Subject: Pressure control valve between our process chamber and its pump

We build vacuum process chambers with a high-vacuum pump bolted to each. We need one motor-driven valve between them that both throttles, to hold chamber pressure, and isolates the pump. We expect to take 300 a year.

Both neighbours have ISO-F 160 flanges: 225 mm outside, eight M10 screws on 200 mm, 22.5° off the axes, with centring rings that need a 153 mm bore. The screws come from our side into the valve. The gap is 80 mm face to face. Nothing may project past the chamber's flange face, but the drive may stand beside the pump. Please stay within 530 x 420 x 180 mm and 35 kg. Open, the valve must leave the whole bore clear.

The chamber runs down to 1e-8 mbar. Shut, the valve must hold 1 bar from either side, with a helium leak below 1e-9 mbar l/s. It must move with up to 20 mbar across it. We bake the body at 150 °C; the air round the drive stays between 10 and 60 °C.

Particles spoil our product, so the seal must not slide on its seat, and the valve must shut gently. A full stroke should take no more than 6 s. If the power fails, the valve must stay where it is, and know its position when power returns.

The supply is 24 V DC, 40 W at most, on a 9-pin D-sub. The gauge and set point come on a 15-pin D-sub, and our field bus on a five-pole M12 plug. The controller belongs on the valve.

Our technicians must be able to change the valve's main seal with the body still bolted in line and the drive in place.

**Design reasoning**

## What 1 bar and 80 mm ask for

The gate's ring lies on a 162 mm circle. One bar on that area is 20,600 mm² x 0.1 MPa = 2.06 kN. Squeezing the ring takes about 2 kN more, so the shut gate must withstand 4.1 kN away from its seat. At 20 mbar the moving gate sees only 41 N.

The 80 mm gap must hold two flanges, two walls and a gate that first slides and then lifts. The long body, its ribs and its service opening must all stay within 40 mm of the middle on the chamber side.

## Clearing the bore without rubbing

| Choice | Options | Decision |
|---|---|---|
| Closure | Butterfly disc; sliding gate | An open butterfly reaches about 76 mm from the middle, past the 40 mm flange faces, and stays in the bore. The gate slides. |
| Seating | Straight ramps; parallel links | A ramp rising 2.6 mm in 7 mm leaves 4.1 x 2.6/7 = 1.5 kN on the drive when shut. Links at 5° leave 4.1 x tan 5° = 0.36 kN. Links. |
| Drive | Push rod through the end; crank through the wall | A rod with 171 mm of stroke makes the 476 mm valve at least 647 mm long. The limit is 530. Crank. |
| Body | Milled from solid; plates and bars | A solid block weighs 37 kg, and about 26 kg must be cut out of a deep, narrow cavity. Plates. |

The 174 mm gate hangs on a carriage by four 14 mm links. Two springs keep them folded at 36°. Opposite the port, two stop wheels on the gate meet fixed bars. The carriage goes on 7.0 mm, the links stand up to 5°, and the gate moves 14 x (cos 5° - cos 36°) = 2.6 mm squarely to the seat. While the gate slides, the ring is 1.7 mm clear.

With the links folded, the springs push with 88 N together. They resist 88 / tan 36° = 121 N on the gate, or 59 mbar.

## A crank that slows itself

An 85.5 mm crank swings 180°, and its roller runs in a cross slot in the carriage. This gives 171 mm of stroke and zero carriage speed at both ends. The last 23° does all the seating. Shut, the crank is at dead centre, so gate load cannot turn it.

Halfway through the squeeze the crank needs about 1.0 kN x tan 15.3° x 85.5 mm x sin 13.8° = 5.6 N m. The springs add 141 N x 85.5 mm x sin 13.8° = 2.9 N m. I allow 9 N m, which leaves only 0.5 for friction, so the seating torque must be measured. A 60:1 worm at a pessimistic 0.29 efficiency asks 9 / (60 x 0.29) = 0.52 N m of the motor, which gives 1.2 N m when slow. One 1.8° motor step moves the gate 0.045 mm at mid-stroke.

The worm's lead angle is 4.27°. It holds without current if friction exceeds about 0.07. A multi-turn absolute encoder keeps the position; a pin in an arc slot only limits travel.

## Carrying the gate load into the body

Each of four wheels takes 4.1 / 4 = 1.03 kN, against 1.66 kN static rating for its 609 bearing. The wheels run on the rear wall close beside the edge bars, where it bends least. Their axles are eccentric, with 0.4 mm of adjustment either way for the ring's squeeze. The 3.53 mm cord stands in a 2.6 mm dovetail and closes to a 0.05 mm gap: 25% with no give in the parts, nearer 22% under load.

The walls are 4.76 mm thick and span 196.6 mm between bars. Under 1 bar a long clamped strip sees 0.5 x 0.1 x (196.6/4.76)² = 85 MPa and moves 0.2 mm; with edges free to tilt it would move 1 mm. Doubling both walls adds 5.2 kg and uses up the mass limit. Two ribs in line with the shaft add about 1 kg. The crank clears the rear wall by 1.0 mm, so the wall's movement must be measured under vacuum.

## Two ways through the vacuum wall

The shaft passes two greased FKM rings, squeezed 20%. Its bearings lie on the air side.

At the far end a bonnet plate on twenty M8 screws closes a 38.5 x 202 mm mouth. The carriage comes out there, once the crank's roller has been released through the same opening. The bonnet is 76 mm wide, so it stays 2 mm inside the flange faces.

## Pieces, materials and processes at 300 a year

These quantities suit stock sections and machining, without moulds or castings.

| Pieces | Material | Process and what it asks |
|---|---|---|
| Walls | 304 | Laser cut; one thickness |
| Bars, rails, ribs | 304 | Sawn and milled; flat braze faces |
| Port flanges, boss | 304 | Turned; sealing faces finished after brazing |
| Bonnet flange and plate | 304 | Milled; plate cut and ground |
| Gate, carriage, links, crank, spring block | 304 | Milled, gate turned first; pivots reamed |
| Seal housing | 304 | Turned; bearing seat masked from polishing |
| Stop axles, link pins, stop bars | 17-4PH, 44 HRC | Pins turned, aged, ground; bars milled and aged |
| Stop wheels | 440C, 56 HRC | Turned, hardened, ground |
| Shaft, wheels, other axles | 17-4PH | Turned from aged bar |
| Worm; wheel | 42CrMo4 nitrided; CuAl10 bronze | Threaded and ground; hobbed |
| Worm plug and gland | 304 | Turned |
| Gear housing, adapter, column, disc, base | 6061-T6 | Milled or turned; all but the adapter anodised |
| Cover | 304 sheet | Laser cut, folded, welded from two halves |
| Gate springs | 304 | Wound from 1.4 mm wire |
| Controller board | FR4 | Etched and soldered |

The stepper, encoder, coupling, bearings, O-rings, shim rings, dowel pins, clips, key, screws, switches and plugs are bought.

## From brazed body to calibrated valve

1. Weld the port flanges to the walls. Tack walls and bars with the rails inside, mill the bonnet spigot, and braze with ribs, boss and bonnet flange. Finish the seat and sealing faces, leak test and clean.
2. Fit the stop bars, seals, crank and shaft. Fit the adapter plate, then tighten the crank through the mouth.
3. Build carriage, gate, links and springs; set the eccentrics to the measured body. Slide it in, fit the crank roller and close the bonnet.
4. Add the gearbox, disc, column, base plate, motor, board and cover. Set the encoder's zero and calibrate.

## Verdicts and weak spots

| Target | Verdict |
|---|---|
| ISO-F 160, 80 mm, tapped M10 | Met: 225 mm flanges, eight M10 on 200 mm, 22.5° off the axes, 153 mm bore |
| Nothing past the chamber face | Met; the bonnet is 2 mm inside |
| 530 x 420 x 180 mm | Met: 476 x 373 x 161 |
| 35 kg | About 30 kg estimated; to be weighed |
| Whole bore clear | Gate edge 0.5 mm beyond it as drawn; to be measured after brazing |
| 1 bar either way | Wheel bearings at 62% of rating if all four share the load, but 124% if two carry it: the sharing must be measured when the eccentrics are set; sealing to be tested |
| 1e-8 mbar, leak below 1e-9 | To be tested |
| Hold chamber pressure | Missed until the controller's pressure control is designed, and then to be tested; the drive gives 0.045 mm a step at mid-stroke, but on reversing it first takes up at least 0.1 x 85.5/37.6 + 0.1 = 0.3 mm of play, which the control must make good |
| Move at 20 mbar | Springs resist 59 mbar; to be tested |
| 150 °C bake, 10 to 60 °C round the drive | Not shown: metal runs unbroken from the body to the motor, encoder and board. Their temperatures must be worked out, a heat break added if they pass their ratings, and the result tested |
| Seal does not slide | Met: 1.7 mm clear, and still about 1 mm with the wheels' play and the adjustment at its limit |
| Gentle shutting, few particles | Carriage slows to zero, but the gate meets its stops at 85.5 mm x 0.26 rad/s x sin 23.4° = 9 mm/s; particles to be tested |
| 6 s stroke | 26.1 turns at 450 rpm and 3.9 at 150 rpm take 5.0 s; to be tested |
| Stays put, knows its place | Encoder meets the second; holding under vibration to be tested |
| 24 V, 40 W | 36 W at most, estimated; to be tested |
| Connectors, controller on valve | Connectors and room for the board met; a working controller missed. Its motor drive, pressure control and bus circuits are still to be designed, the last once the buyer names the field bus; the model's board carries only plugs and switches |
| Seal change in line | Met: carriage and gate, 196 x 37 mm, leave by the 202 x 38.5 mm mouth |

The worm wheel has no throat, so its contact is narrow: an estimated 600 MPa at most when throttling and 770 MPa when seating, until it beds in. Whether the bronze lasts that long is open: a throated wheel must be worked out and its wear tested before release. The wheels press the soft rear wall with about 600 MPa and will mark it, as annealed 304 yields under a roller from about 350 MPa. Hard tracks must be added there, which the model lacks; the ring's squeeze must be checked again after the first loaded closings. A harder gate ring, at 3.4 kN, would raise the seating torque to an estimated 13 N m. The gate can crush a finger, so before release an interlock must be added that cuts the motor's supply whenever a hand can reach the gate through a port or the bonnet. This need is missed, and the model still lacks the interlock. The buyer has to say which contacts on the chamber and the pump can show an open port, and which pins of the 9-pin plug are free for them. A switch for the bonnet, which must bear the 150 °C bake, and its lead have to be worked out.

The motor is fed only through the 9-pin plug, so that plug must be pulled before anyone reaches into a port. For a seal change, the gate must be driven open and the plug then pulled before the bonnet comes off; it goes back only when the bonnet is closed.

design.py (build123d, millimetres) builds the pieces and their assembly, and ends with product, the parts list, where each made piece names the folder of its shop programs. Its other words: bodies: what moves as one, the first standing still; joins: how the copies of a body hold; joints: a tree, each at 0 in the pose drawn; flexible: thin and springy; stops: copies that meet at the end of a range; loops: pins that close a linkage; couples: gears, screws, belts and cables; followers: pushed along until they touch; springs: their two ends; cables: drawn only; order: each copy with the way it comes from, and how far; show: about six seconds of the product at work; stands: false if it is held, hung or bolted down; mounted: what a wall, door or bench holds; along: threaded on before the wire is fixed; part_of: the larger machine; yearly: how many are made in a year; spec: the ratings, loads, sizes and flows of such a product; tolerances: datums, sizes and fits that matter, by piece. Part 1 of 2:

FILE: design.py
"""Throttling soft-shut gate valve, ISO-F 160, with a stepper and worm drive. It is drawn shut."""
from math import acos, cos, degrees, pi, radians, sin, tan

from build123d import *

# The valve's own axes start in the middle of the port: x toward the closed end, y up, z toward the drive.
# Turned shapes are lists of (diameter, z).

# Body
WALL, GAP, BAR = 4.76, 38.1, 12.7
INNER, OUTER = GAP / 2, GAP / 2 + WALL
BODY_END, BODY_MOUTH, BODY_H, WALL_H = 117, -330, 222, 215
BODY_L, ROOM = BODY_END - BODY_MOUTH, BODY_H / 2 - BAR
RAIL = 9.525  # the wheels' track beside the front wall
RAIL_L, RAIL_PINS, RAIL_PIN, RAIL_PIN_SEAT, RAIL_HOLE = BODY_L - BAR, (83, -249), 6, 6.03, 6.3  # the pins are brazed tight in the edge bars
STIFF_W, STIFF_T, STIFF_REACH, STIFF_BEVEL = 31.75, 12.7, 106, 6
FIT_UP, BRAZE_GAP = 0.2, 0.05  # the play, a side, of cut edges and of machined faces that the filler must close
TIGHT, SNUG, FIRM = 0.02, 0.01, 0.005  # interference of pins, and of bearings' outer and inner rings

# Ports: ISO-F 160, tapped M10; the bore takes the centring ring
FACE_TO_FACE, PORT_D, BORE, PORT_PCD, PORT_THREAD = 80, 225, 153, 200, 11.5
PORT_T, PORT_NECK, PORT_STEP, PORT_SEAM, PORT_SPIGOT = FACE_TO_FACE / 2 - OUTER, 221, 4, 7.5, 176

# Bonnet
BONNET_L, BONNET_W, BONNET_R, BONNET_T, PLATE_T, SOCKET = 256, 76, 8, 21, 6, 6
BONNET_FACE, BONNET_PITCH, BONNET_THREAD = BODY_MOUTH + SOCKET - BONNET_T, 30, 12.5
BONNET_HOLES = [(i * BONNET_PITCH, j * BONNET_PITCH) for i in (-1, 0, 1) for j in range(-4, 5) if i or abs(j) == 4]
JIG_HOLE = (-BONNET_PITCH, -75)
MOUTH = (GAP + 0.4, 202, 4)
SPIGOT, SPIGOT_L = (47, WALL_H - 1, 3.5), SOCKET + 0.1  # milled on the tacked body
SOCKET_SIZE = (SPIGOT[0] + 2 * BRAZE_GAP, SPIGOT[1] + 2 * BRAZE_GAP, SPIGOT[2] + BRAZE_GAP)
SEAL_PATH, SEAL_CORD, SEAL_GROOVE, SEAL_DEPTH = (45, 212, 8), 2.62, 3.5, 2

# Gate and links
GATE_D, GATE_T, GATE_RECESS, RECESS_DEPTH = 174, 12.7, 132, 0.8
GATE_Z = -INNER + 0.05
RING_D, RING_CORD, DOVETAIL_W, DOVETAIL_MOUTH, DOVETAIL_DEPTH, DOVETAIL_ANGLE, ENTRY_D = 162, 3.53, 6.35, 3.1, 2.6, 55, 6.8
LINK_L, LINK_W, LINK_T, LINK_SHUT, LINK_FOLDED = 14, 8, 4.76, 5, 36
LINK_X, LINK_Y, LINK_SLOT, PIN_D = 27, 74, 5.1, 5
LINK_HOLE, LINK_LEAN = PIN_D + 0.03, LINK_L * sin(radians(LINK_SHUT))
LIFT = LINK_L * (cos(radians(LINK_SHUT)) - cos(radians(LINK_FOLDED)))
GATE_PIN_Z, GATE_PIN_L, GATE_FLAT, POCKET_DEPTH, POCKET_L, POCKET_SHIFT = 8.5, 16, 80.5, 8.6, 17, -2
SEAT_D, SEAT_Z, SEAT_X, SEATS = 9.4, 7, GATE_D / 2 - 2, (6, -6)  # the springs' seats
NOSE_WHEEL, NOSE_BORE, NOSE_W, STOP_W, STOP_H = 8, 5.8, 6.5, 6.35, 12.7  # stop wheels and the bars that they meet
STOP_X, STOP_SCREW_X = LINK_X + NOSE_WHEEL / 2, 65
STOP_BAR_L = BODY_END - BAR - STOP_X
LINKS = [(i * LINK_X, j) for i in (1, -1) for j in (1, -1)]
VENT_D, VENT_Y = 1.5, GATE_FLAT - GATE_PIN_L - 1.5
SPRING_D, SPRING_WIRE, SPRING_COILS, SPRING_FREE, SPRING_L = 9, 1.4, 13, 44.5, 30

# Carriage and crank
SHAFT_X, SHAFT_Y = -205, -32
CRANK_R, CRANK_W, CRANK_T, SQUARE, SWING = 85.5, 28, 7.94, 12, 180
CRANK_TIP, CLAMP_L, CLAMP_Y, CLAMP_SLIT, CLAMP_THREAD = 10, 18, -11, 1, 22
CARRIAGE_T, CARRIAGE_Z = 12.7, GATE_Z + GATE_T + LIFT
CARRIAGE_Y, CARRIAGE_NOSE, CARRIAGE_TAIL, EAR_R = 88.5, 88, -145, 8
WINDOW_X, WINDOW_Y, WINDOW_R, LINK_SLOT_L = (-85, 65), 52, 15, 90
PIVOT_Z = GATE_Z + GATE_PIN_Z + LINK_L * cos(radians(LINK_SHUT))
ROLLER, SHIM, AXLE_HEAD = (9, 24, 7), (9, 15, 1), (12, 0.8)  # ball bearing 609 between a shim ring and its axle's head
AXLE_SHANK, WHEEL_SHANK, AXLE_NECK, WHEEL_D, WHEEL_X, GUIDE_PLAY = (7, 9), (6, 18), 4.15, 28.3, 52, 0.25
ECCENTRIC, ECCENTRIC_ANGLE, WHEEL_LOCK = 0.8, 30, 14.5  # the wheel axles' throw, its angle as set, and the place of its lock
WHEEL_Z, CRANK_Z = INNER - WHEEL_D / 2, CARRIAGE_Z + CARRIAGE_T + SHIM[2] + 0.1
SHANK_X, SHANK_Z = ECCENTRIC * cos(radians(ECCENTRIC_ANGLE)), WHEEL_Z - ECCENTRIC * sin(radians(ECCENTRIC_ANGLE))
GUIDE_Y = ROOM - ROLLER[1] / 2 - GUIDE_PLAY
GUIDES = [(x, j * GUIDE_Y) for x in (CARRIAGE_NOSE - EAR_R, CARRIAGE_TAIL + EAR_R) for j in (1, -1)]
WHEELS = [(i * WHEEL_X - LINK_LEAN, j) for i in (1, -1) for j in (1, -1)]
WHEEL_LOCKS = [(x + SHANK_X, j * (CARRIAGE_Y - WHEEL_LOCK)) for x, j in WHEELS]
YOKE_X, YOKE_Y, YOKE_W = SHAFT_X + CRANK_R, SHAFT_Y + CRANK_R / 2, ROLLER[1] + 0.1
YOKE_L = CRANK_R + YOKE_W + 4
PASS_W, PASS_DEPTH = ROLLER[1] + 3, 3  # the way out for the crank's roller, under the tail
BLOCK_W, BLOCK_T, BLOCK_SEAT, BLOCK_SCREWS = 31.75, 14.287, 13, [(EAR_R, 9), (EAR_R, -9)]
BLOCK_L = -SEAT_X - SPRING_L + BLOCK_SEAT - CARRIAGE_TAIL
BLOCK_SEAT_Z = GATE_Z + SEAT_Z - CARRIAGE_Z + BLOCK_T
CLAMP_HOLES = [(x, j * 70) for x in (CARRIAGE_NOSE - 18, YOKE_X + 25) for j in (1, -1)]  # hold it on the mill

# Feedthrough
BOSS_D, BOSS_TOP, NECK_D, ADAPTER_Z = 95, OUTER + STIFF_T, 84, 48
BOSS_SPIGOT, BOSS_BORE, BOSS_PCD, BOSS_THREAD, PILOT_D = 82, 36, 66, 12, 52
SHAFT_D, MAIN_BEARING, END_BEARING, MAIN_Z, END_Z = 20, (20, 42, 12), (17, 30, 7), 42, 94  # 6004 and 6903
SHAFT_RINGS, SHAFT_CORD, SHAFT_GROOVE = (24.5, 33), 2.5, (23.95, 3.15)  # packed with perfluorinated grease between them
NOSE_RING, NOSE_CORD, NOSE_GROOVE = 29, 3, (31.3, 4.15)
PILOT_TOP, BOSS_SCREW_Z = MAIN_Z + MAIN_BEARING[2], BOSS_TOP + 20

# Gearbox, about the crank shaft
BOX_Z, BOX_T, BOX_H, BOX_X, CENTRES = 64, 40, 94, (-62, 47), 46
BOX_SCREWS = [(x, y) for x in (-24.5, 39) for y in (39.5, -39.5)]
LOCK_Y, DISC_D, DISC_T, MARK_R, MARK_DEPTH = 43, 79, 4, 28, 0.3
WORM_X, WORM_Z, DISC_Z = SHAFT_X - CENTRES, BOX_Z + BOX_T / 2, BOX_Z + BOX_T + 0.5
CAVITY_D, CAVITY_DEPTH, REGISTER, LIP_D = 80, 29, 3, 25
MODULE, TEETH, PRESSURE, HELIX, BACKLASH, GEAR_W = 1.25, 60, 14.5, 4.27, 0.1, 12
PITCH_R = MODULE * TEETH / 2 / cos(radians(HELIX))
LEAD, WORM_R, WORM_L, WORM_ROOT = 2 * pi * PITCH_R / TEETH, CENTRES - PITCH_R, 28, 1.2
HUB_D, HUB_L, KEY, KEY_L, KEY_SUNK = 54, 10, 6, 18, 3.5  # key DIN 6885 A
GEAR_Z = WORM_Z - GEAR_W / 2 - HUB_L
STOP_R, STOP_D, STOP_L, STOP_OUT = 21, 6, 16, 6
WORM_BEARING, WORM_SEAT, WORM_TOP = (8, 22, 7), 29, 99.5  # 608
PLUG_D, PLUG_PITCH, PLUG_THREAD, PLUG_L = 24, 1.5, 8, BOX_H / 2 - WORM_SEAT - WORM_BEARING[2]

# Column, motor and controller, with z up along the worm
COLUMN_D, COLUMN_SCREW, COLUMN_SPOT, BASE_Y, BASE_T = 40, 13, 17, 80, 16
GLAND_D, GLAND_COLLAR, GLAND_L, COLUMN_BORE, COLUMN_PCD, COLUMN_SUNK = 28, 3, 22, 22, 30, 2
COLUMN_Y = SHAFT_Y + BOX_H / 2
COLUMN_L = BASE_Y + COLUMN_SUNK - COLUMN_Y
MOTOR_W, MOTOR_L, MOTOR_HOLES, MOTOR_PILOT, MOTOR_FLANGE, MOTOR_SHAFT = 56.4, 76, 47.14, 38.1, 5, 21  # NEMA 23
ENCODER_D, ENCODER_L = 37, 24
COUPLING_D, COUPLING_HUB, COUPLING_DISC, COUPLING_GAP, SHAFT_FLAT = 19, 9, 6, 0.25, 3.5
COVER_X, COVER_Y, COVER_L, COVER_W, COVER_H, SHEET, BEND_R = -247.5, 88, 108, 71, 140, 1.52, 1.6
COVER_SEAM, COVER_PLAY, COVER_HOLE, PLUG_HOLE, COVER_SCREW_X, COVER_SCREW_Z = 0.2, 0.3, 3.5, 12.6, 23, 4
COVER_STRIP = 6  # the box is too deep for the brake, so it is two halves, welded and brushed over
VENT_HOLE, VENT_PITCH, VENT_RISE, VENT_FIELDS, VENT_COUNTS = 3, 7.5, 6.5, ((10, 4), (91, 6)), (11, 5)
BASE_L, BASE_W, MOTOR_X = COVER_L - 2 * (SHEET + COVER_PLAY), COVER_W - 2 * (SHEET + COVER_PLAY), WORM_X - COVER_X
LEDGE_W = COVER_W - 2 * COVER_PLAY  # the cover's long walls stand on it
DSUB_9, DSUB_15, DSUB_Y = (-33.8, 25), (7.5, 33.3), 12  # middle and jack post spacing, IEC 60807-3
PLUG_AT, SWITCHES, SWITCH_W = (33, -18), [(-43.4, -8), (-43.4, -20)], 8
JACK_POSTS = [(x + i * span / 2, DSUB_Y) for x, span in (DSUB_9, DSUB_15) for i in (-1, 1)]
BOARD_L, BOARD_W, BOARD_T, BOARD_DROP, MOTOR_PLUG, ENCODER_PLUG = 102, 64, 1.6, 6.3, (46, 6), (-12, -27)

# Screws: head diameter, head height, key; tap drills
CAP = {3: (5.5, 3, 2.5), 4: (7, 4, 3), 5: (8.5, 5, 4), 6: (10, 6, 5), 8: (13, 8, 6)}
CORE = {3: 2.5, 4: 3.3, 5: 4.2, 6: 5, 8: 6.8, 10: 8.5}

ON, UNDER = (Align.CENTER, Align.CENTER, Align.MIN), (Align.CENTER, Align.CENTER, Align.MAX)
UP, DOWN, AHEAD, BACK, FLIP = (-90, 0, 0), (90, 0, 0), (0, 90, 0), (0, -90, 0), (180, 0, 0)  # z turned to +y, -y, +x, -x, -z


def section(outside, inside=None):
    """The half section of a turned piece."""
    inside = inside or [(0, outside[0][1]), (0, outside[-1][1])]
    with BuildSketch(Plane.XZ) as sketch:
        with BuildLine():
            Polyline([(d / 2, z) for d, z in outside + inside[::-1]], close=True)
        make_face()
    return sketch.sketch


def bore(d, depth):
    Cylinder(d / 2, depth, align=UNDER, mode=Mode.SUBTRACT)


def tapped(d, thread, drilled):
    bore(d, thread)
    bore(CORE[d], drilled)


def bolt_circle(pcd, count):
    return PolarLocations(pcd / 2, count, start_angle=180 / count)


# ---------------------------------------------------------------- body
def wall_outline(*holes, stock=0):
    with BuildSketch() as sketch:
        with Locations((BODY_END, 0)):
            Rectangle(BODY_L + stock, WALL_H, align=(Align.MAX, Align.CENTER))
        for at, d in (((0, 0), PORT_SPIGOT), *holes):
            with Locations(at):
                Circle(d / 2 + FIT_UP, mode=Mode.SUBTRACT)
    return sketch.sketch


def mouth_waste(place):
    """What is milled off round the spigot, for a piece that lies at place in the body."""
    with BuildPart() as part:
        with BuildSketch(Plane.YZ.offset(BODY_MOUTH).rotated((90, 0, 0))):
            Rectangle(BONNET_W, BONNET_L)
            RectangleRounded(*SPIGOT, mode=Mode.SUBTRACT)
        extrude(amount=SPIGOT_L)
    return part.part.moved(Pos(place).inverse())


FRONT_WALL_AT, REAR_WALL_AT, EDGE_BAR_AT = (0, 0, -OUTER), (0, 0, INNER), (BODY_MOUTH, ROOM + BAR / 2, 0)


def make_front_wall():
    with BuildPart() as part:
        extrude(wall_outline(), WALL)
        add(mouth_waste(FRONT_WALL_AT), mode=Mode.SUBTRACT)
    return part.part


def make_rear_wall():
    with BuildPart() as part:
        extrude(wall_outline(((SHAFT_X, SHAFT_Y), BOSS_SPIGOT)), WALL)
        add(mouth_waste(REAR_WALL_AT), mode=Mode.SUBTRACT)
    return part.part


def edge_bar(j):
    with BuildPart() as part:
        Box(BODY_L, BAR, GAP, align=(Align.MIN, Align.CENTER, Align.CENTER))
        add(mouth_waste(EDGE_BAR_AT), mode=Mode.SUBTRACT)
        with Locations([Location((x - BODY_MOUTH, BAR / 2, j * (RAIL / 2 - INNER)), UP) for x in RAIL_PINS]):
            bore(RAIL_PIN_SEAT, BAR)
    return part.part


def make_upper_edge_bar():
    return edge_bar(1)


def make_lower_edge_bar():
    return edge_bar(-1)


def make_end_bar():
    with BuildPart() as part:
        Box(BAR, 2 * ROOM, GAP)
    return part.part


def make_rail():
    with BuildPart() as part:
        Box(RAIL_L, RAIL, RAIL, align=(Align.MIN, Align.CENTER, Align.CENTER))
        with Locations([Location((x - BODY_MOUTH, RAIL / 2, 0), UP) for x in RAIL_PINS]):
            bore(RAIL_HOLE, RAIL)
        with Locations(Location((STOP_SCREW_X - BODY_MOUTH, RAIL / 2, 0), UP)):
            bore(4, RAIL)
    return part.part


STOP_HOLES = [((x - STOP_X, STOP_W / 2, RAIL / 2), d) for x, d in ((RAIL_PINS[0], 3), (STOP_SCREW_X, 4.5))]


def make_stop_bar():
    """Screwed to the rail, it stands against the end bar and halts a stop wheel; the small hole vents the rail pin's seat"""
    with BuildPart() as part:
        Box(STOP_BAR_L, STOP_W, STOP_H, align=(Align.MIN, Align.CENTER, Align.MIN))
        for place, d in STOP_HOLES:
            with Locations(Location(place, UP)):
                bore(d, STOP_W)
    return part.part


def make_long_stiffener():
    with BuildPart() as part:
        Box(STIFF_W, 2 * STIFF_REACH, STIFF_T, align=ON)
        chamfer(part.edges().filter_by(Axis.X).group_by(Axis.Z)[-1], STIFF_BEVEL)
    return part.part


def short_stiffener_outline():
    """About the boss, against which it ends."""
    with BuildSketch() as sketch:
        Rectangle(STIFF_W, STIFF_REACH - SHAFT_Y, align=(Align.CENTER, Align.MIN))
        Circle(BOSS_D / 2 + FIT_UP, mode=Mode.SUBTRACT)
    return sketch.sketch


def make_short_stiffener():
    with BuildPart() as part:
        extrude(short_stiffener_outline(), STIFF_T)
        chamfer(part.edges().filter_by(Axis.X).group_by(Axis.Z)[-1].sort_by(Axis.Y)[-1], STIFF_BEVEL)
    return part.part


PORT_OUTSIDE = [(PORT_SPIGOT, -WALL), (PORT_SPIGOT, 0), (PORT_NECK, 0), (PORT_NECK, PORT_STEP), (PORT_D - 1, PORT_STEP),
                (PORT_D, PORT_STEP + 0.5), (PORT_D, PORT_T - 0.5), (PORT_D - 1, PORT_T)]
PORT_INSIDE = [(BORE + 1, -WALL), (BORE, 0.5 - WALL), (BORE, PORT_T - 0.5), (BORE + 1, PORT_T)]
PORT_GROOVE = (PORT_D - 1, PORT_SEAM, 0.7)


def groove(root, z, width, mouth):
    """The section of a square groove, between two diameters."""
    return section([(max(root, mouth), z + i * width / 2) for i in (-1, 1)], [(min(root, mouth), z + i * width / 2) for i in (-1, 1)])


def make_port_flange():
    """The spigot ends flush with the wall's inner face; on the front flange its end is the gate's seat. Both faces are finished after brazing."""
    with BuildPart() as part:
        revolve(section(PORT_OUTSIDE, PORT_INSIDE))
        revolve(groove(*PORT_GROOVE, PORT_D), mode=Mode.SUBTRACT)
        with Locations((0, 0, PORT_T)), bolt_circle(PORT_PCD, 8):
            tapped(10, PORT_THREAD, PORT_THREAD + 2.3)
            Cone(5, 5.5, 0.5, align=UNDER, mode=Mode.SUBTRACT)
    return part.part


def make_bonnet_flange():
    """Its sealing face is z = 0."""
    with BuildPart() as part:
        with BuildSketch():
            RectangleRounded(BONNET_W, BONNET_L, BONNET_R)
            RectangleRounded(*MOUTH, mode=Mode.SUBTRACT)
        extrude(amount=-BONNET_T)
        with BuildSketch(Plane.XY.offset(-BONNET_T)):
            RectangleRounded(*SOCKET_SIZE)
        extrude(amount=SOCKET, mode=Mode.SUBTRACT)
        with BuildSketch():
            w, h, r = SEAL_PATH
            RectangleRounded(w + SEAL_GROOVE, h + SEAL_GROOVE, r + SEAL_GROOVE / 2)
            RectangleRounded(w - SEAL_GROOVE, h - SEAL_GROOVE, r - SEAL_GROOVE / 2, mode=Mode.SUBTRACT)
        extrude(amount=-SEAL_DEPTH, mode=Mode.SUBTRACT)
        with Locations(BONNET_HOLES):
            tapped(8, BONNET_THREAD, BONNET_THREAD + 3)
        with Locations(Location((-JIG_HOLE[0], JIG_HOLE[1], -BONNET_T), FLIP)):
            bore(4, 5)
    return part.part


def make_bonnet_plate():
    with BuildPart() as part:
        with BuildSketch():
            RectangleRounded(BONNET_W, BONNET_L, BONNET_R)
            with Locations(BONNET_HOLES):
                Circle(4.4, mode=Mode.SUBTRACT)
        extrude(amount=PLATE_T)
    return part.part


BOSS_OUTSIDE = [(BOSS_SPIGOT, INNER), (BOSS_SPIGOT, OUTER), (BOSS_D, OUTER), (BOSS_D, BOSS_TOP)]
BOSS_INSIDE = [(BOSS_BORE, INNER), (BOSS_BORE, BOSS_TOP - 2), (BOSS_BORE + 1.5, BOSS_TOP)]


def make_boss():
    with BuildPart() as part:
        revolve(section(BOSS_OUTSIDE, BOSS_INSIDE))
        with Locations((0, 0, BOSS_TOP)), bolt_circle(BOSS_PCD, 4):
            tapped(6, BOSS_THREAD, BOSS_THREAD + 2.5)
    return part.part


# ---------------------------------------------------------------- gate and carriage
def make_gate():
    """Its sealing face is z = 0."""
    with BuildPart() as part:
        Cylinder(GATE_D / 2, GATE_T, align=ON)
        throat = DOVETAIL_DEPTH - (DOVETAIL_W - DOVETAIL_MOUTH) / 2 * tan(radians(DOVETAIL_ANGLE))
        flank = [(DOVETAIL_MOUTH, 0), (DOVETAIL_MOUTH, throat), (DOVETAIL_W, DOVETAIL_DEPTH)]
        revolve(section(*[[(RING_D + i * w, z) for w, z in flank] for i in (1, -1)]), mode=Mode.SUBTRACT)
        with Locations((0, RING_D / 2, DOVETAIL_DEPTH)):
            bore(ENTRY_D, DOVETAIL_DEPTH)  # lets the cutter in and vents the groove
        with BuildSketch(Plane.XY.offset(GATE_T)):
            with Locations([(x + POCKET_SHIFT, j * LINK_Y) for x, j in LINKS]):
                SlotOverall(POCKET_L, LINK_SLOT)
            with GridLocations(0, 2 * GATE_FLAT + 10, 1, 2):
                Rectangle(GATE_D, 10)
        extrude(amount=-POCKET_DEPTH, mode=Mode.SUBTRACT)
        with Locations((0, 0, GATE_T)):
            bore(GATE_RECESS, RECESS_DEPTH)
            with Locations([(x, j * VENT_Y) for x, j in LINKS]):
                bore(VENT_D, GATE_T - GATE_PIN_Z)
        with Locations([Location((x, j * GATE_FLAT, GATE_PIN_Z), UP if j > 0 else DOWN) for x, j in LINKS]):
            bore(PIN_D - TIGHT, GATE_PIN_L + 2)
        with Locations([Location((-GATE_D / 2, y, SEAT_Z), BACK) for y in SEATS]):
            bore(SEAT_D, GATE_D / 2 - SEAT_X)
    return part.part


LUG = GATE_FLAT - LINK_Y - LINK_SLOT / 2
STOP_AXLE_OUTSIDE = [(4.2, -GATE_PIN_L), (PIN_D - 0.04, 0.5 - GATE_PIN_L), (PIN_D - 0.04, -LUG), (PIN_D + 0.01, 0.4 - LUG), (PIN_D + 0.01, 0),
                     (NOSE_BORE - 0.04, 0), (NOSE_BORE - 0.04, NOSE_W + 0.2), (7, NOSE_W + 0.2), (7, NOSE_W + 0.9)]
STOP_WHEEL_OUTSIDE = [(NOSE_WHEEL - 0.6, 0), (NOSE_WHEEL, 0.3), (NOSE_WHEEL, NOSE_W - 0.3), (NOSE_WHEEL - 0.6, NOSE_W)]


def make_stop_axle():
    """Pins a leading link to the gate and carries a stop wheel"""
    with BuildPart() as part:
        revolve(section(STOP_AXLE_OUTSIDE))
    return part.part


def make_stop_wheel():
    """Halts the gate opposite the port, and rolls on the stop bar while the gate moves to its seat"""
    with BuildPart() as part:
        revolve(section(STOP_WHEEL_OUTSIDE, [(NOSE_BORE, 0), (NOSE_BORE, NOSE_W)]))
    return part.part


def make_link():
    """Its eyes run on hard pins in perfluorinated grease"""
    with BuildPart() as part:
        with BuildSketch():
            SlotCenterToCenter(LINK_L, LINK_W)
            with GridLocations(LINK_L, 0, 2, 1):
                Circle(LINK_HOLE / 2, mode=Mode.SUBTRACT)
        extrude(amount=LINK_T / 2, both=True)
    return part.part


PIN_GRIP = CARRIAGE_Y - WINDOW_Y + 0.3
PIN_OUTSIDE = [(8, -1.5), (9, -1), (9, 0), (PIN_D - 0.04, 0), (PIN_D - 0.04, PIN_GRIP + 1.8), (PIN_D - 0.6, PIN_GRIP + 2.3)]
PIN_GROOVE = (4, PIN_GRIP + 0.375, 0.75)


def make_link_pin():
    with BuildPart() as part:
        revolve(section(PIN_OUTSIDE))
        revolve(groove(*PIN_GROOVE, PIN_D), mode=Mode.SUBTRACT)
    return part.part


def carriage_outline():
    with BuildSketch() as sketch:
        with Locations(((CARRIAGE_NOSE + CARRIAGE_TAIL) / 2, 0)):
            Rectangle(CARRIAGE_NOSE - CARRIAGE_TAIL - 2 * EAR_R, 2 * CARRIAGE_Y)
        with Locations([(x, 0) for x, _ in GUIDES[::2]]):
            SlotCenterToCenter(2 * GUIDE_Y, 2 * EAR_R, rotation=90)
        fillet([v for v in sketch.vertices() if abs(abs(v.Y) - CARRIAGE_Y) < 0.01], 2)
        with Locations((sum(WINDOW_X) / 2, 0)):
            RectangleRounded(WINDOW_X[1] - WINDOW_X[0], 2 * WINDOW_Y, WINDOW_R, mode=Mode.SUBTRACT)
        with Locations(CLAMP_HOLES):
            Circle(4.5, mode=Mode.SUBTRACT)
    return sketch.sketch


def make_carriage():
    with BuildPart() as part:
        with BuildSketch():
            add(carriage_outline())
            with Locations((YOKE_X, YOKE_Y)):
                SlotOverall(YOKE_L, YOKE_W, rotation=90, mode=Mode.SUBTRACT)
            with GridLocations(0, 2 * LINK_Y, 1, 2):
                SlotOverall(LINK_SLOT_L, LINK_SLOT, mode=Mode.SUBTRACT)
            with Locations(GUIDES):
                Circle(AXLE_SHANK[0] / 2, mode=Mode.SUBTRACT)
            with Locations([(CARRIAGE_TAIL + x, y) for x, y in BLOCK_SCREWS]):
                Circle(2, mode=Mode.SUBTRACT)
        extrude(amount=CARRIAGE_T)
        with Locations([Location((x - LINK_LEAN, j * CARRIAGE_Y, PIVOT_Z - CARRIAGE_Z), UP if j > 0 else DOWN) for x, j in LINKS]):
            bore(PIN_D, CARRIAGE_Y - WINDOW_Y)
        with Locations([Location((x + SHANK_X, j * CARRIAGE_Y, SHANK_Z - CARRIAGE_Z), UP if j > 0 else DOWN) for x, j in WHEELS]):
            bore(WHEEL_SHANK[0], WHEEL_SHANK[1] + 2)
        with Locations([Location((x, y, 0), FLIP) for x, y in WHEEL_LOCKS]):
            tapped(4, SHANK_Z - CARRIAGE_Z, CARRIAGE_T)  # its far end vents the axle's seat
        with Locations((CARRIAGE_TAIL, SHAFT_Y)):
            Box(YOKE_X - CARRIAGE_TAIL, PASS_W, PASS_DEPTH, align=(Align.MIN, Align.CENTER, Align.MIN), mode=Mode.SUBTRACT)
    return part.part


def axle_outside(shank, length, shoulder=SHIM[2]):
    """Its shoulder is z = 0; a shim ring and the bearing lie between that and the head."""
    seat, top = ROLLER[0] + FIRM, shoulder + ROLLER[2]
    return [(shank - 0.6, -length), (shank, 0.6 - length), (shank, 0), (seat - 0.4, 0), (seat, 0.4), (seat, top),
            (AXLE_HEAD[0], top), (AXLE_HEAD[0], top + AXLE_HEAD[1])]


GUIDE_AXLE_OUTSIDE = axle_outside(AXLE_SHANK[0] + 1.5 * TIGHT, AXLE_SHANK[1])
CRANK_AXLE_OUTSIDE, CRANK_AXLE_NECK = axle_outside(AXLE_SHANK[0] - 0.02, CRANK_T - 0.1), (AXLE_SHANK[0] - 1, -CRANK_T / 2, AXLE_NECK)
WHEEL_AXLE_OUTSIDE, WHEEL_AXLE_NECK = axle_outside(WHEEL_SHANK[0] - 0.02, WHEEL_SHANK[1]), (WHEEL_SHANK[0] - 1, -WHEEL_LOCK, AXLE_NECK)
AXLE_TOP, AXLE_SLOT = WHEEL_AXLE_OUTSIDE[-1][1], (1.2, 0.7)


def make_guide_axle():
    """Pressed into the carriage"""
    with BuildPart() as part:
        revolve(section(GUIDE_AXLE_OUTSIDE))
    return part.part


def make_crank_axle():
    """With the valve open, its set screw faces the bonnet; once it has dropped out of the crank, the carriage slides out"""
    with BuildPart() as part:
        revolve(section(CRANK_AXLE_OUTSIDE))
        revolve(groove(*CRANK_AXLE_NECK, AXLE_SHANK[0]), mode=Mode.SUBTRACT)
    return part.part


def make_wheel_axle():
    """Turning the eccentric shank moves the gate 0.4 either way, which sets the squeeze of its ring; a set screw locks it"""
    with BuildPart() as shank:
        revolve(section(WHEEL_AXLE_OUTSIDE[:3]))
        revolve(groove(*WHEEL_AXLE_NECK, WHEEL_SHANK[0]), mode=Mode.SUBTRACT)
    with BuildPart() as part:
        revolve(section(WHEEL_AXLE_OUTSIDE[3:]))
        add(shank.part.moved(Pos(ECCENTRIC, 0)))
        with Locations((0, 0, AXLE_TOP)):
            Box(AXLE_HEAD[0], *AXLE_SLOT, align=UNDER, mode=Mode.SUBTRACT)
    return part.part


WHEEL_W, WHEEL_BORE, WHEEL_LIP = ROLLER[2] + 0.7, ROLLER[1] - SNUG, 22
WHEEL_OUTSIDE = [(WHEEL_D - 0.8, 0), (WHEEL_D, 0.4), (WHEEL_D, WHEEL_W - 0.4), (WHEEL_D - 0.8, WHEEL_W)]
WHEEL_INSIDE = [(WHEEL_BORE + 0.8, 0), (WHEEL_BORE, 0.4), (WHEEL_BORE, ROLLER[2]), (WHEEL_LIP, ROLLER[2]), (WHEEL_LIP, WHEEL_W)]


def make_wheel():
    with BuildPart() as part:
        revolve(section(WHEEL_OUTSIDE, WHEEL_INSIDE))
    return part.part


def make_spring_block():
    """Its deep seats guide the springs"""
    with BuildPart() as part:
        Box(BLOCK_L, BLOCK_W, BLOCK_T, align=(Align.MIN, Align.CENTER, Align.MIN))
        with Locations([Location((x, y, 0), FLIP) for x, y in BLOCK_SCREWS]):
            bore(4.5, BLOCK_T)
            bore(8, 4.5)
        with Locations([Location((BLOCK_L, y, BLOCK_SEAT_Z), AHEAD) for y in SEATS]):
            bore(SEAT_D, BLOCK_SEAT)
    return part.part


def make_gate_spring():
    with BuildPart() as part:
        Cylinder(SPRING_D / 2, SPRING_L, align=ON)
        Cylinder(SPRING_D / 2 - SPRING_WIRE, SPRING_L, align=ON, mode=Mode.SUBTRACT)
    return part.part


def crank_outline():
    with BuildSketch() as sketch:
        with Locations((-CRANK_W / 2, 0)):
            Rectangle(CRANK_W / 2 + CRANK_R + CRANK_TIP, CRANK_W, align=(Align.MIN, Align.CENTER))
        Rectangle(CRANK_W, CLAMP_L, align=(Align.CENTER, Align.MAX))
        fillet(sketch.vertices().group_by(Axis.X)[-1], CRANK_TIP - 1)
        fillet(sketch.vertices().filter_by(lambda v: v.X < CRANK_W), 1.5)
    return sketch.sketch


def make_crank():
    """A screw draws its slit hub tight on the shaft's square"""
    with BuildPart() as part:
        with BuildSketch():
            add(crank_outline())
            Rectangle(SQUARE, SQUARE, mode=Mode.SUBTRACT)
            Rectangle(CLAMP_SLIT, CLAMP_L, align=(Align.CENTER, Align.MAX), mode=Mode.SUBTRACT)
            with Locations((CRANK_R, 0)):
                Circle(AXLE_SHANK[0] / 2, mode=Mode.SUBTRACT)
        extrude(amount=CRANK_T)
        with Locations(Location((-CRANK_W / 2, CLAMP_Y, CRANK_T / 2), BACK)):
            bore(4.3, CRANK_W / 2)
            tapped(4, CLAMP_THREAD, CLAMP_THREAD + 2)
        with Locations(Location((CRANK_R + CRANK_TIP, 0, CRANK_T / 2), AHEAD)):
            bore(4, CRANK_TIP)
    return part.part


# ---------------------------------------------------------------- feedthrough and gearbox
SHAFT_END, SQUARE_AF, KEY_Z = END_Z + END_BEARING[2] + 2, SQUARE - 0.03, GEAR_Z + (HUB_L + GEAR_W) / 2
SLIP_D, NOSE_CONE = SHAFT_D - 0.03, (17.5, 4)  # the main bearing slides over the seal track; the cone behind the square opens the O-rings
SHAFT_OUTSIDE = [(NOSE_CONE[0] - 2, CRANK_Z), (NOSE_CONE[0], CRANK_Z + 1), (NOSE_CONE[0], CRANK_Z + CRANK_T), (SLIP_D, CRANK_Z + CRANK_T + NOSE_CONE[1]),
                 (SLIP_D, MAIN_Z - 1), (SHAFT_D + FIRM, MAIN_Z), (SHAFT_D + FIRM, PILOT_TOP),
                 (25, PILOT_TOP), (25, GEAR_Z), (SLIP_D, GEAR_Z), (SLIP_D, END_Z - 0.5), (SHAFT_D - 1, END_Z),
                 (END_BEARING[0], END_Z), (END_BEARING[0], SHAFT_END - 0.5), (END_BEARING[0] - 1, SHAFT_END)]


def make_crank_shaft():
    with BuildPart() as part:
        revolve(section(SHAFT_OUTSIDE))
        with BuildSketch(Plane.XY.offset(CRANK_Z)):
            Circle(SHAFT_D)
            Rectangle(SQUARE_AF, SQUARE_AF, mode=Mode.SUBTRACT)
        extrude(amount=CRANK_T, mode=Mode.SUBTRACT)
        with BuildSketch(Plane.YZ.offset(SHAFT_D / 2 - KEY_SUNK)):
            with Locations((0, KEY_Z)):
                SlotOverall(KEY_L, KEY, rotation=90)
        extrude(amount=KEY, mode=Mode.SUBTRACT)
        with Locations((0, 0, SHAFT_END)):
            tapped(5, 9, 11)
    return part.part


NOSE_D, NOSE_Z = BOSS_BORE - 0.05, INNER + 0.5
SEAL_OUTSIDE = [(NOSE_D - 1.5, NOSE_Z), (NOSE_D, NOSE_Z + 1.5), (NOSE_D, BOSS_TOP), (NECK_D, BOSS_TOP), (NECK_D, ADAPTER_Z),
                (PILOT_D - 0.04, ADAPTER_Z), (PILOT_D - 0.04, PILOT_TOP - 0.5), (PILOT_D - 1, PILOT_TOP)]
SEAL_INSIDE = [(SHAFT_D + 0.2, NOSE_Z), (SHAFT_D + 0.2, MAIN_Z - 1), (35, MAIN_Z - 1), (35, MAIN_Z), (MAIN_BEARING[1], MAIN_Z),
               (MAIN_BEARING[1], PILOT_TOP - 0.5), (MAIN_BEARING[1] + 1, PILOT_TOP)]


def make_seal_housing():
    with BuildPart() as part:
        revolve(section(SEAL_OUTSIDE, SEAL_INSIDE))
        revolve(groove(NOSE_GROOVE[0], NOSE_RING, NOSE_GROOVE[1], BOSS_BORE), mode=Mode.SUBTRACT)
        for z in SHAFT_RINGS:
            revolve(groove(SHAFT_GROOVE[0], z, SHAFT_GROOVE[1], SHAFT_D), mode=Mode.SUBTRACT)
        with Locations((0, 0, ADAPTER_Z)), bolt_circle(BOSS_PCD, 4):
            bore(6.6, ADAPTER_Z - BOSS_TOP)
    return part.part


def box_outline():
    with BuildSketch() as sketch:
        with Locations((sum(BOX_X) / 2, 0)):
            Rectangle(BOX_X[1] - BOX_X[0], BOX_H)
    return sketch.sketch


ADAPTER_T, ADAPTER_HOLE, STOP_DEPTH, STOP_SLOT, LEAD_IN = BOX_Z - ADAPTER_Z, 30, STOP_OUT, STOP_D + 1, 0.5


def stop_slot():
    """The stop pin meets its ends when the gate is shut and open"""
    short = degrees((STOP_SLOT - STOP_D) / 2 / STOP_R)
    with BuildSketch() as sketch:
        with BuildLine(mode=Mode.PRIVATE) as middle:
            CenterArc((0, 0), STOP_R, 180 + short, SWING - 2 * short)
        SlotArc(middle.edge(), STOP_SLOT)
    return sketch.sketch


def make_adapter_plate():
    with BuildPart() as part:
        extrude(box_outline(), ADAPTER_T)
        Cylinder(CAVITY_D / 2 - 0.025, ADAPTER_T + REGISTER, align=ON)
        chamfer(part.edges().sort_by(Axis.Z)[-1], LEAD_IN)
        with Locations(Location((0, 0, 0), FLIP)):
            bore(PILOT_D, PILOT_TOP - ADAPTER_Z + 0.2)
            bore(ADAPTER_HOLE + 5, PILOT_TOP - ADAPTER_Z + 1.2)
        with Locations((0, 0, ADAPTER_T + REGISTER)):
            bore(ADAPTER_HOLE, ADAPTER_T + REGISTER)
            with bolt_circle(BOSS_PCD, 4):
                bore(6.6, ADAPTER_T + REGISTER)
                bore(11, BOX_Z + REGISTER - BOSS_SCREW_Z)
        extrude(stop_slot().moved(Pos(0, 0, ADAPTER_T + REGISTER)), -STOP_DEPTH, dir=(0, 0, 1), mode=Mode.SUBTRACT)
        with Locations([(x, y, ADAPTER_T) for x, y in BOX_SCREWS]):
            bore(8, ADAPTER_T)
    return part.part


def arrow(x, y, size, angle):
    """An engraved triangle."""
    with BuildSketch() as sketch:
        with Locations((x, y)):
            RegularPolygon(size, 3, rotation=angle)
        fillet(sketch.vertices(), 0.65)
    return sketch.sketch


POINTER, END_SEAT_DEPTH = (-45.5, 0, 3, 0), END_Z + END_BEARING[2] + 0.3 - BOX_Z


def make_gear_housing():
    with BuildPart() as part:
        extrude(box_outline(), BOX_T)
        with Locations(Location((0, 0, 0), FLIP)):
            bore(CAVITY_D, CAVITY_DEPTH)
            bore(END_BEARING[1], END_SEAT_DEPTH)
            bore(LIP_D, BOX_T)
        with Locations(Location((-CENTRES, BOX_H / 2, BOX_T / 2), UP), Location((-CENTRES, -BOX_H / 2, BOX_T / 2), DOWN)):
            bore(WORM_BEARING[1], BOX_H / 2)
            bore(PLUG_D - PLUG_PITCH, PLUG_L)
            bore(PLUG_D, PLUG_THREAD + 0.5)  # M24 x 1.5
        with Locations((0, 0, BOX_T)):
            with Locations(BOX_SCREWS):
                bore(8.5, BOX_T)
            with Locations((-CENTRES, LOCK_Y), (-CENTRES, -LOCK_Y)):
                bore(4, BOX_T / 2)
        extrude(arrow(*POINTER).moved(Pos(0, 0, BOX_T)), -MARK_DEPTH, mode=Mode.SUBTRACT)
    return part.part


def gear_outline():
    """Involute teeth, one of them on the x axis."""
    angle = radians(PRESSURE) / cos(radians(HELIX))
    base, root, tip = PITCH_R * cos(angle), PITCH_R - 1.25 * MODULE, PITCH_R + MODULE
    half = lambda r: pi / 2 / TEETH - BACKLASH / 2 / PITCH_R + tan(angle) - angle - tan(acos(min(1, base / r))) + acos(min(1, base / r))
    at = lambda r, a: (r * cos(a), r * sin(a))
    with BuildSketch() as sketch:
        with BuildLine():
            for a in (2 * pi * k / TEETH for k in range(TEETH)):
                ThreePointArc([at(r, a - half(r)) for r in (root, PITCH_R, tip)])
                Line(at(tip, a - half(tip)), at(tip, a + half(tip)))
                ThreePointArc([at(r, a + half(r)) for r in (tip, PITCH_R, root)])
                Line(at(root, a + half(root)), at(root, a + 2 * pi / TEETH - half(root)))
        make_face()
    return sketch.face()


KEYWAY_TO = SHAFT_D / 2 + KEY - KEY_SUNK + 0.3


def make_worm_wheel():
    """Two or three teeth bear at a time, and bed in to the greased worm. They are hobbed straight through, with no throat"""
    twist, teeth = degrees(GEAR_W / 2 * tan(radians(HELIX)) / PITCH_R), gear_outline()
    with BuildPart() as part:
        add(Solid.extrude_linear_with_rotation(teeth.moved(Location((0, 0, HUB_L), -twist)), (0, 0, HUB_L), (0, 0, GEAR_W), 2 * twist))
        Cylinder(HUB_D / 2, HUB_L, align=ON)
        with BuildSketch():
            Circle(SHAFT_D / 2)
            Rectangle(KEYWAY_TO, KEY, align=(Align.MIN, Align.CENTER))
        extrude(amount=HUB_L + GEAR_W, mode=Mode.SUBTRACT)
        with Locations(Location((-STOP_R, 0, 0), FLIP)):
            bore(STOP_D - TIGHT, STOP_L - STOP_OUT + 2)
        with Locations(Location((0, HUB_D / 2, HUB_L / 2), UP)):
            bore(5, HUB_D / 2)
    return part.part


WORM_TIP, JOURNAL, WORM_END = 2 * (WORM_R + MODULE), WORM_BEARING[0], WORM_SEAT + WORM_BEARING[2]
WORM_FIT = JOURNAL + FIRM
WORM_OUTSIDE = [(JOURNAL - 1, -WORM_END), (WORM_FIT, 0.5 - WORM_END), (WORM_FIT, -WORM_SEAT), (12, -WORM_SEAT), (12, -WORM_L / 2),
                (WORM_TIP - 6, -WORM_L / 2), (WORM_TIP, 2 - WORM_L / 2), (WORM_TIP, WORM_L / 2 - 2), (WORM_TIP - 6, WORM_L / 2), (12, WORM_L / 2),
                (12, WORM_SEAT), (WORM_FIT, WORM_SEAT), (WORM_FIT, WORM_END + 1), (JOURNAL - 0.04, WORM_END + 2),
                (JOURNAL - 0.04, WORM_TOP - 0.5), (JOURNAL - 1, WORM_TOP)]


def make_worm():
    root, deep = WORM_R - 1.25 * MODULE, 2.4 * MODULE
    wide = WORM_ROOT / 2 + deep * tan(radians(PRESSURE))
    with BuildPart() as turn:
        with BuildSketch(Plane.XZ):
            Polygon((root, -WORM_ROOT / 2), (root + deep, -wide), (root + deep, wide), (root, WORM_ROOT / 2), align=None)
        sweep(path=Edge.make_helix(LEAD, LEAD, WORM_R), is_frenet=True)
    with BuildPart() as part:
        revolve(section(WORM_OUTSIDE))
        for k in range(-4, 4):
            add(turn.part.moved(Pos(0, 0, k * LEAD)), mode=Mode.SUBTRACT)
        with Locations((SHAFT_FLAT, 0, WORM_TOP)):
            Box(2, JOURNAL, COUPLING_HUB + 1, align=(Align.MIN, Align.CENTER, Align.MAX), mode=Mode.SUBTRACT)
    return part.part


PLUG_NOSE = [(21.5, -PLUG_L), (21.5, -PLUG_THREAD), (PLUG_D - 2, -PLUG_THREAD), (PLUG_D, 1 - PLUG_THREAD)]
PLUG_OUTSIDE, PLUG_RECESS, PLUG_PINS = PLUG_NOSE + [(PLUG_D, -1), (PLUG_D - 2, 0)], 17, 14
GLAND_OUTSIDE = PLUG_NOSE + [(PLUG_D, 0), (GLAND_D, 0), (GLAND_D, GLAND_COLLAR), (COLUMN_BORE - 0.05, GLAND_COLLAR),
                             (COLUMN_BORE - 0.05, GLAND_L - 1), (COLUMN_BORE - 2, GLAND_L)]
GLAND_RELIEF, GLAND_GROOVE, GLAND_HOOK = (22, -1.3, 2.6), (20, COLUMN_SCREW, 5.4), 6.5


def make_worm_plug():
    """Sets the end play of the worm's bearings; a nylon-tipped screw locks its thread"""
    with BuildPart() as part:
        revolve(section(PLUG_OUTSIDE))
        with Locations(Location((0, 0, -PLUG_L), FLIP)):
            bore(PLUG_RECESS, 2)
        with GridLocations(PLUG_PINS, 0, 2, 1):
            bore(3, 4)
    return part.part


def make_worm_gland():
    """Holds the upper bearing. A hook spanner tightens it, and the column's screw bears in its groove at any angle"""
    with BuildPart() as part:
        revolve(section(GLAND_OUTSIDE))
        revolve(groove(*GLAND_RELIEF, PLUG_D), mode=Mode.SUBTRACT)
        revolve(groove(*GLAND_GROOVE, COLUMN_BORE), mode=Mode.SUBTRACT)
        with Locations(Location((0, 0, -PLUG_L), FLIP)):
            bore(PLUG_RECESS, 2)
            bore(10, PLUG_L + GLAND_L)
        with Locations(Location((0, -COLUMN_BORE / 2, GLAND_HOOK), DOWN)):
            bore(4, COLUMN_BORE / 2)
    return part.part


DISC_HUB = END_Z + END_BEARING[2] - DISC_Z
DISC_OUTSIDE = [(21, DISC_HUB), (21, 0), (DISC_D, 0), (DISC_D, DISC_T - 1), (DISC_D - 2, DISC_T)]
DISC_INSIDE = [(END_BEARING[0] + 0.1, DISC_HUB), (END_BEARING[0] + 0.1, DISC_HUB + 2.5), (5.5, DISC_HUB + 2.5), (5.5, DISC_T)]


def disc_marks():
    """Two triangles for open, and two with a bar between them for shut."""
    with BuildSketch() as sketch:
        for j in (1, -1):
            add(arrow(MARK_R, j * 4.3, 4.5, -j * 90))
            add(arrow(-MARK_R, j * 5.5, 4.5, -j * 90))
        with Locations((-MARK_R, 0)):
            SlotOverall(7, 1.5)
    return sketch.sketch


def make_position_disc():
    with BuildPart() as part:
        revolve(section(DISC_OUTSIDE, DISC_INSIDE))
        extrude(disc_marks().moved(Pos(0, 0, DISC_T)), -MARK_DEPTH, mode=Mode.SUBTRACT)
    return part.part


# ---------------------------------------------------------------- column and controller
COLUMN_OUTSIDE = [(COLUMN_D - 1, 0), (COLUMN_D, 0.5), (COLUMN_D, COLUMN_L - 0.5), (COLUMN_D - 1, COLUMN_L)]
COLUMN_INSIDE = [(GLAND_D + 1, 0), (GLAND_D + 1, GLAND_COLLAR + 0.5), (COLUMN_BORE + 1, GLAND_COLLAR + 0.5), (COLUMN_BORE, GLAND_COLLAR + 1),
                 (COLUMN_BORE, COLUMN_L)]


def make_column():
    with BuildPart() as part:
        revolve(section(COLUMN_OUTSIDE, COLUMN_INSIDE))
        with Locations((0, 0, COLUMN_L)), bolt_circle(COLUMN_PCD, 4):
            tapped(3, 9, 11)
        with Locations(Location((0, -COLUMN_D / 2, COLUMN_SCREW), DOWN)):
            bore(5, COLUMN_D / 2)
            bore(10.5, COLUMN_D / 2 - COLUMN_SPOT)
    return part.part


def cover_screw_places(length, width, z):
    return [*[Location((i * COVER_SCREW_X, -width / 2, z), DOWN) for i in (-1, 1)], Location((length / 2, 0, z), AHEAD), Location((-length / 2, 0, z), BACK)]


BASE_SCREW_Z, BASE_HOLE, BASE_SUNK = COVER_Y + COVER_SCREW_Z - BASE_Y, 21, 5.5


def make_base_plate():
    with BuildPart() as part:
        with BuildSketch():
            RectangleRounded(BASE_L, BASE_W, 2)
        extrude(amount=BASE_T)
        with BuildSketch():
            RectangleRounded(BASE_L, LEDGE_W, 2)
        extrude(amount=COVER_Y - BASE_Y)
        with Locations(Location((MOTOR_X, 0, 0), FLIP)):
            bore(COLUMN_D + 0.1, COLUMN_SUNK)
        with Locations((MOTOR_X, 0, BASE_T)):
            bore(MOTOR_PILOT + 0.1, 2)
            bore(BASE_HOLE, BASE_T)
            with GridLocations(MOTOR_HOLES, MOTOR_HOLES, 2, 2):
                tapped(5, 10.5, 12.5)
            with bolt_circle(COLUMN_PCD, 4):
                bore(3.4, BASE_T)
                bore(6.5, BASE_SUNK)
        with Locations(cover_screw_places(BASE_L, BASE_W, BASE_SCREW_Z)):
            tapped(3, 5.5, 6.5)
    return part.part

def vents(count):
    """Staggered holes of one wall, as (across, down from the top)."""
    return [((i - (count - 1 + row % 2) / 2) * VENT_PITCH, first + row * VENT_RISE)
            for first, rows in VENT_FIELDS for row in range(rows) for i in range(count + row % 2)]


def d_shell(span):
    """The outline of a D-sub's shell, from the spacing of its jack posts."""
    with BuildSketch() as sketch:
        Trapezoid(span - 7.2, 8.4, 80, rotation=180)
        fillet(sketch.vertices(), 2.4)
    return sketch.sketch


def d_hole(span):
    """The cut-out for a D-sub behind a panel, IEC 60807-3, which lets the plug's shell in; with ears for the jack posts. As (x, y, radius)."""
    side = lambda y: span / 2 - 2.6 + y * tan(radians(10))
    half = [(side(-5.7), -5.7, 3.3), (side(-1.6), -1.6, 0), (span / 2 + 1.6, -1.6, 1.5), (span / 2 + 1.6, 1.6, 1.5), (side(1.6), 1.6, 0), (side(5.7), 5.7, 3.3)]
    return half + [(-x, y, r) for x, y, r in half[::-1]]


def rounded(corners):
    """A polygon of (x, y, radius)."""
    with BuildSketch() as sketch:
        Polygon([corner[:2] for corner in corners], align=None)
        for x, y, r in filter(lambda corner: corner[2], corners):
            fillet(sketch.vertices().sort_by_distance((x, y))[0], r)
    return sketch.sketch


def cover_top(corners):
    """One half's share of the flat top, between the bends."""
    with BuildSketch() as sketch:
        Polygon(corners, align=None)
        for x, span in (DSUB_9, DSUB_15):
            add(rounded(d_hole(span)).moved(Pos(x, DSUB_Y)), mode=Mode.SUBTRACT)
        with Locations(PLUG_AT):
            Circle(PLUG_HOLE / 2, mode=Mode.SUBTRACT)
        with Locations(SWITCHES):
            Rectangle(SWITCH_W + 0.6, SWITCH_W + 0.6, mode=Mode.SUBTRACT)
    return sketch.sketch


# The cover's walls: direction, distance from the middle, length of the bend, width, vents in a row, screw holes
END_W, CORNER = COVER_W - 2 * (SHEET + COVER_SEAM), SHEET + BEND_R
COVER_WALLS = [(0, COVER_L / 2, COVER_W - 2 * CORNER, END_W, VENT_COUNTS[1], [0]),
               (180, COVER_L / 2, COVER_W - 2 * CORNER, END_W, VENT_COUNTS[1], [0]),
               (90, COVER_W / 2, COVER_L - 2 * CORNER, COVER_L, VENT_COUNTS[0], []),
               (270, COVER_W / 2, COVER_L - 2 * CORNER, COVER_L, VENT_COUNTS[0], [-COVER_SCREW_X, COVER_SCREW_X])]
TOP_X, TOP_Y = COVER_L / 2 - CORNER, COVER_W / 2 - CORNER
TOP_SEAM = [(-TOP_X, -TOP_Y), (COVER_STRIP - TOP_X, COVER_STRIP - TOP_Y), (TOP_X - COVER_STRIP, COVER_STRIP - TOP_Y),
            (TOP_X - COVER_STRIP, TOP_Y - COVER_STRIP), (TOP_X, TOP_Y)]
COVER_FRONT, COVER_BACK = (TOP_SEAM + [(-TOP_X, TOP_Y)], COVER_WALLS[1:3]), (TOP_SEAM[::-1] + [(TOP_X, -TOP_Y)], COVER_WALLS[::3])


def make_cover_half(corners, walls):
    """Its top face is z = 0."""
    with BuildPart() as part:
        extrude(cover_top(corners), -SHEET, dir=(0, 0, 1))
        for angle, reach, bend, width, count, screws in walls:
            with BuildSketch(Plane.XZ.rotated((0, 0, angle))):
                with Locations((reach - CORNER, -CORNER)):
                    Circle(CORNER)
                    Circle(BEND_R, mode=Mode.SUBTRACT)
                    Rectangle(CORNER, CORNER, align=Align.MIN, mode=Mode.INTERSECT)
            extrude(amount=bend / 2, both=True)
            with BuildSketch(Plane.YZ.rotated((0, 0, angle)).offset(reach)):
                with Locations((0, -CORNER)):
                    Rectangle(width, COVER_H - CORNER, align=(Align.CENTER, Align.MAX))
                with Locations([(x, -down) for x, down in vents(count)]):
                    Circle(VENT_HOLE / 2, mode=Mode.SUBTRACT)
                if screws:
                    with Locations([(x, COVER_SCREW_Z - COVER_H) for x in screws]):
                        Circle(COVER_HOLE / 2, mode=Mode.SUBTRACT)
            extrude(amount=-SHEET)
    return part.part


def make_cover_front():
    return make_cover_half(*COVER_FRONT)


def make_cover_back():
    return make_cover_half(*COVER_BACK)


def make_controller_board():
    with BuildPart() as part:
        with BuildSketch():
            RectangleRounded(BOARD_L, BOARD_W, 2)
            with Locations(JACK_POSTS):
                Circle(1.6, mode=Mode.SUBTRACT)
        extrude(amount=BOARD_T)
    return part.part


# ---------------------------------------------------------------- bought parts
def socket(key, z, depth):
    with BuildPart() as part:
        with BuildSketch(Plane.XY.offset(z)):
            RegularPolygon(key / 2, 6, major_radius=False)
        extrude(amount=-depth)
    return part.part


def make_cap_screw(d, length, knurls=0, vent=0):
    head, high, key = CAP[d]
    with BuildPart() as part:
        revolve(section([(d - 1, -length), (d, 0.5 - length), (d, 0), (head, 0), (head, 0.9 * high), (0.9 * head, high)]))
        add(socket(key, high, 0.55 * high), mode=Mode.SUBTRACT)
        if knurls:
            with BuildSketch(Plane.XY.offset(0.5)), PolarLocations(head / 2, knurls):
                RegularPolygon(0.25, 4)
            extrude(amount=0.6 * high, mode=Mode.SUBTRACT)
        if vent:
            Cylinder(vent / 2, 2 * length, mode=Mode.SUBTRACT)
    return part.part


def make_button_screw():
    with BuildPart() as part:
        revolve(section([(2.4, -6), (3, -5.7), (3, 0), (5.7, 0), (5.7, 0.4), (4.4, 1.2), (2.6, 1.65)]))
        add(socket(2, 1.65, 1.1), mode=Mode.SUBTRACT)
    return part.part


def make_set_screw(d, length):
    with BuildPart() as part:
        revolve(section([(d - 1, -length), (d, 0.5 - length), (d, 0)]))
        add(socket(d / 2, 0, 2), mode=Mode.SUBTRACT)
    return part.part


def make_dowel(d, length):
    with BuildPart() as part:
        Cylinder(d / 2, length, align=ON)
        chamfer(part.edges().filter_by(GeomType.CIRCLE), d / 10)
    return part.part


def make_gate_pin():
    """A thread in its outer end takes the puller."""
    with BuildPart() as part:
        add(make_dowel(PIN_D, GATE_PIN_L))
        with Locations(Rot(*FLIP)):
            tapped(3, 5, 7)
    return part.part


def make_shim():
    with BuildPart() as part:
        revolve(section([(SHIM[1], 0), (SHIM[1], SHIM[2])], [(SHIM[0] + 0.1, 0), (SHIM[0] + 0.1, SHIM[2])]))
    return part.part


def make_clip():
    with BuildPart() as part:
        with BuildSketch():
            Circle(4.5)
            Circle(2, mode=Mode.SUBTRACT)
            Rectangle(3.3, 5, align=(Align.CENTER, Align.MIN), mode=Mode.SUBTRACT)
        extrude(amount=0.7)
    return part.part
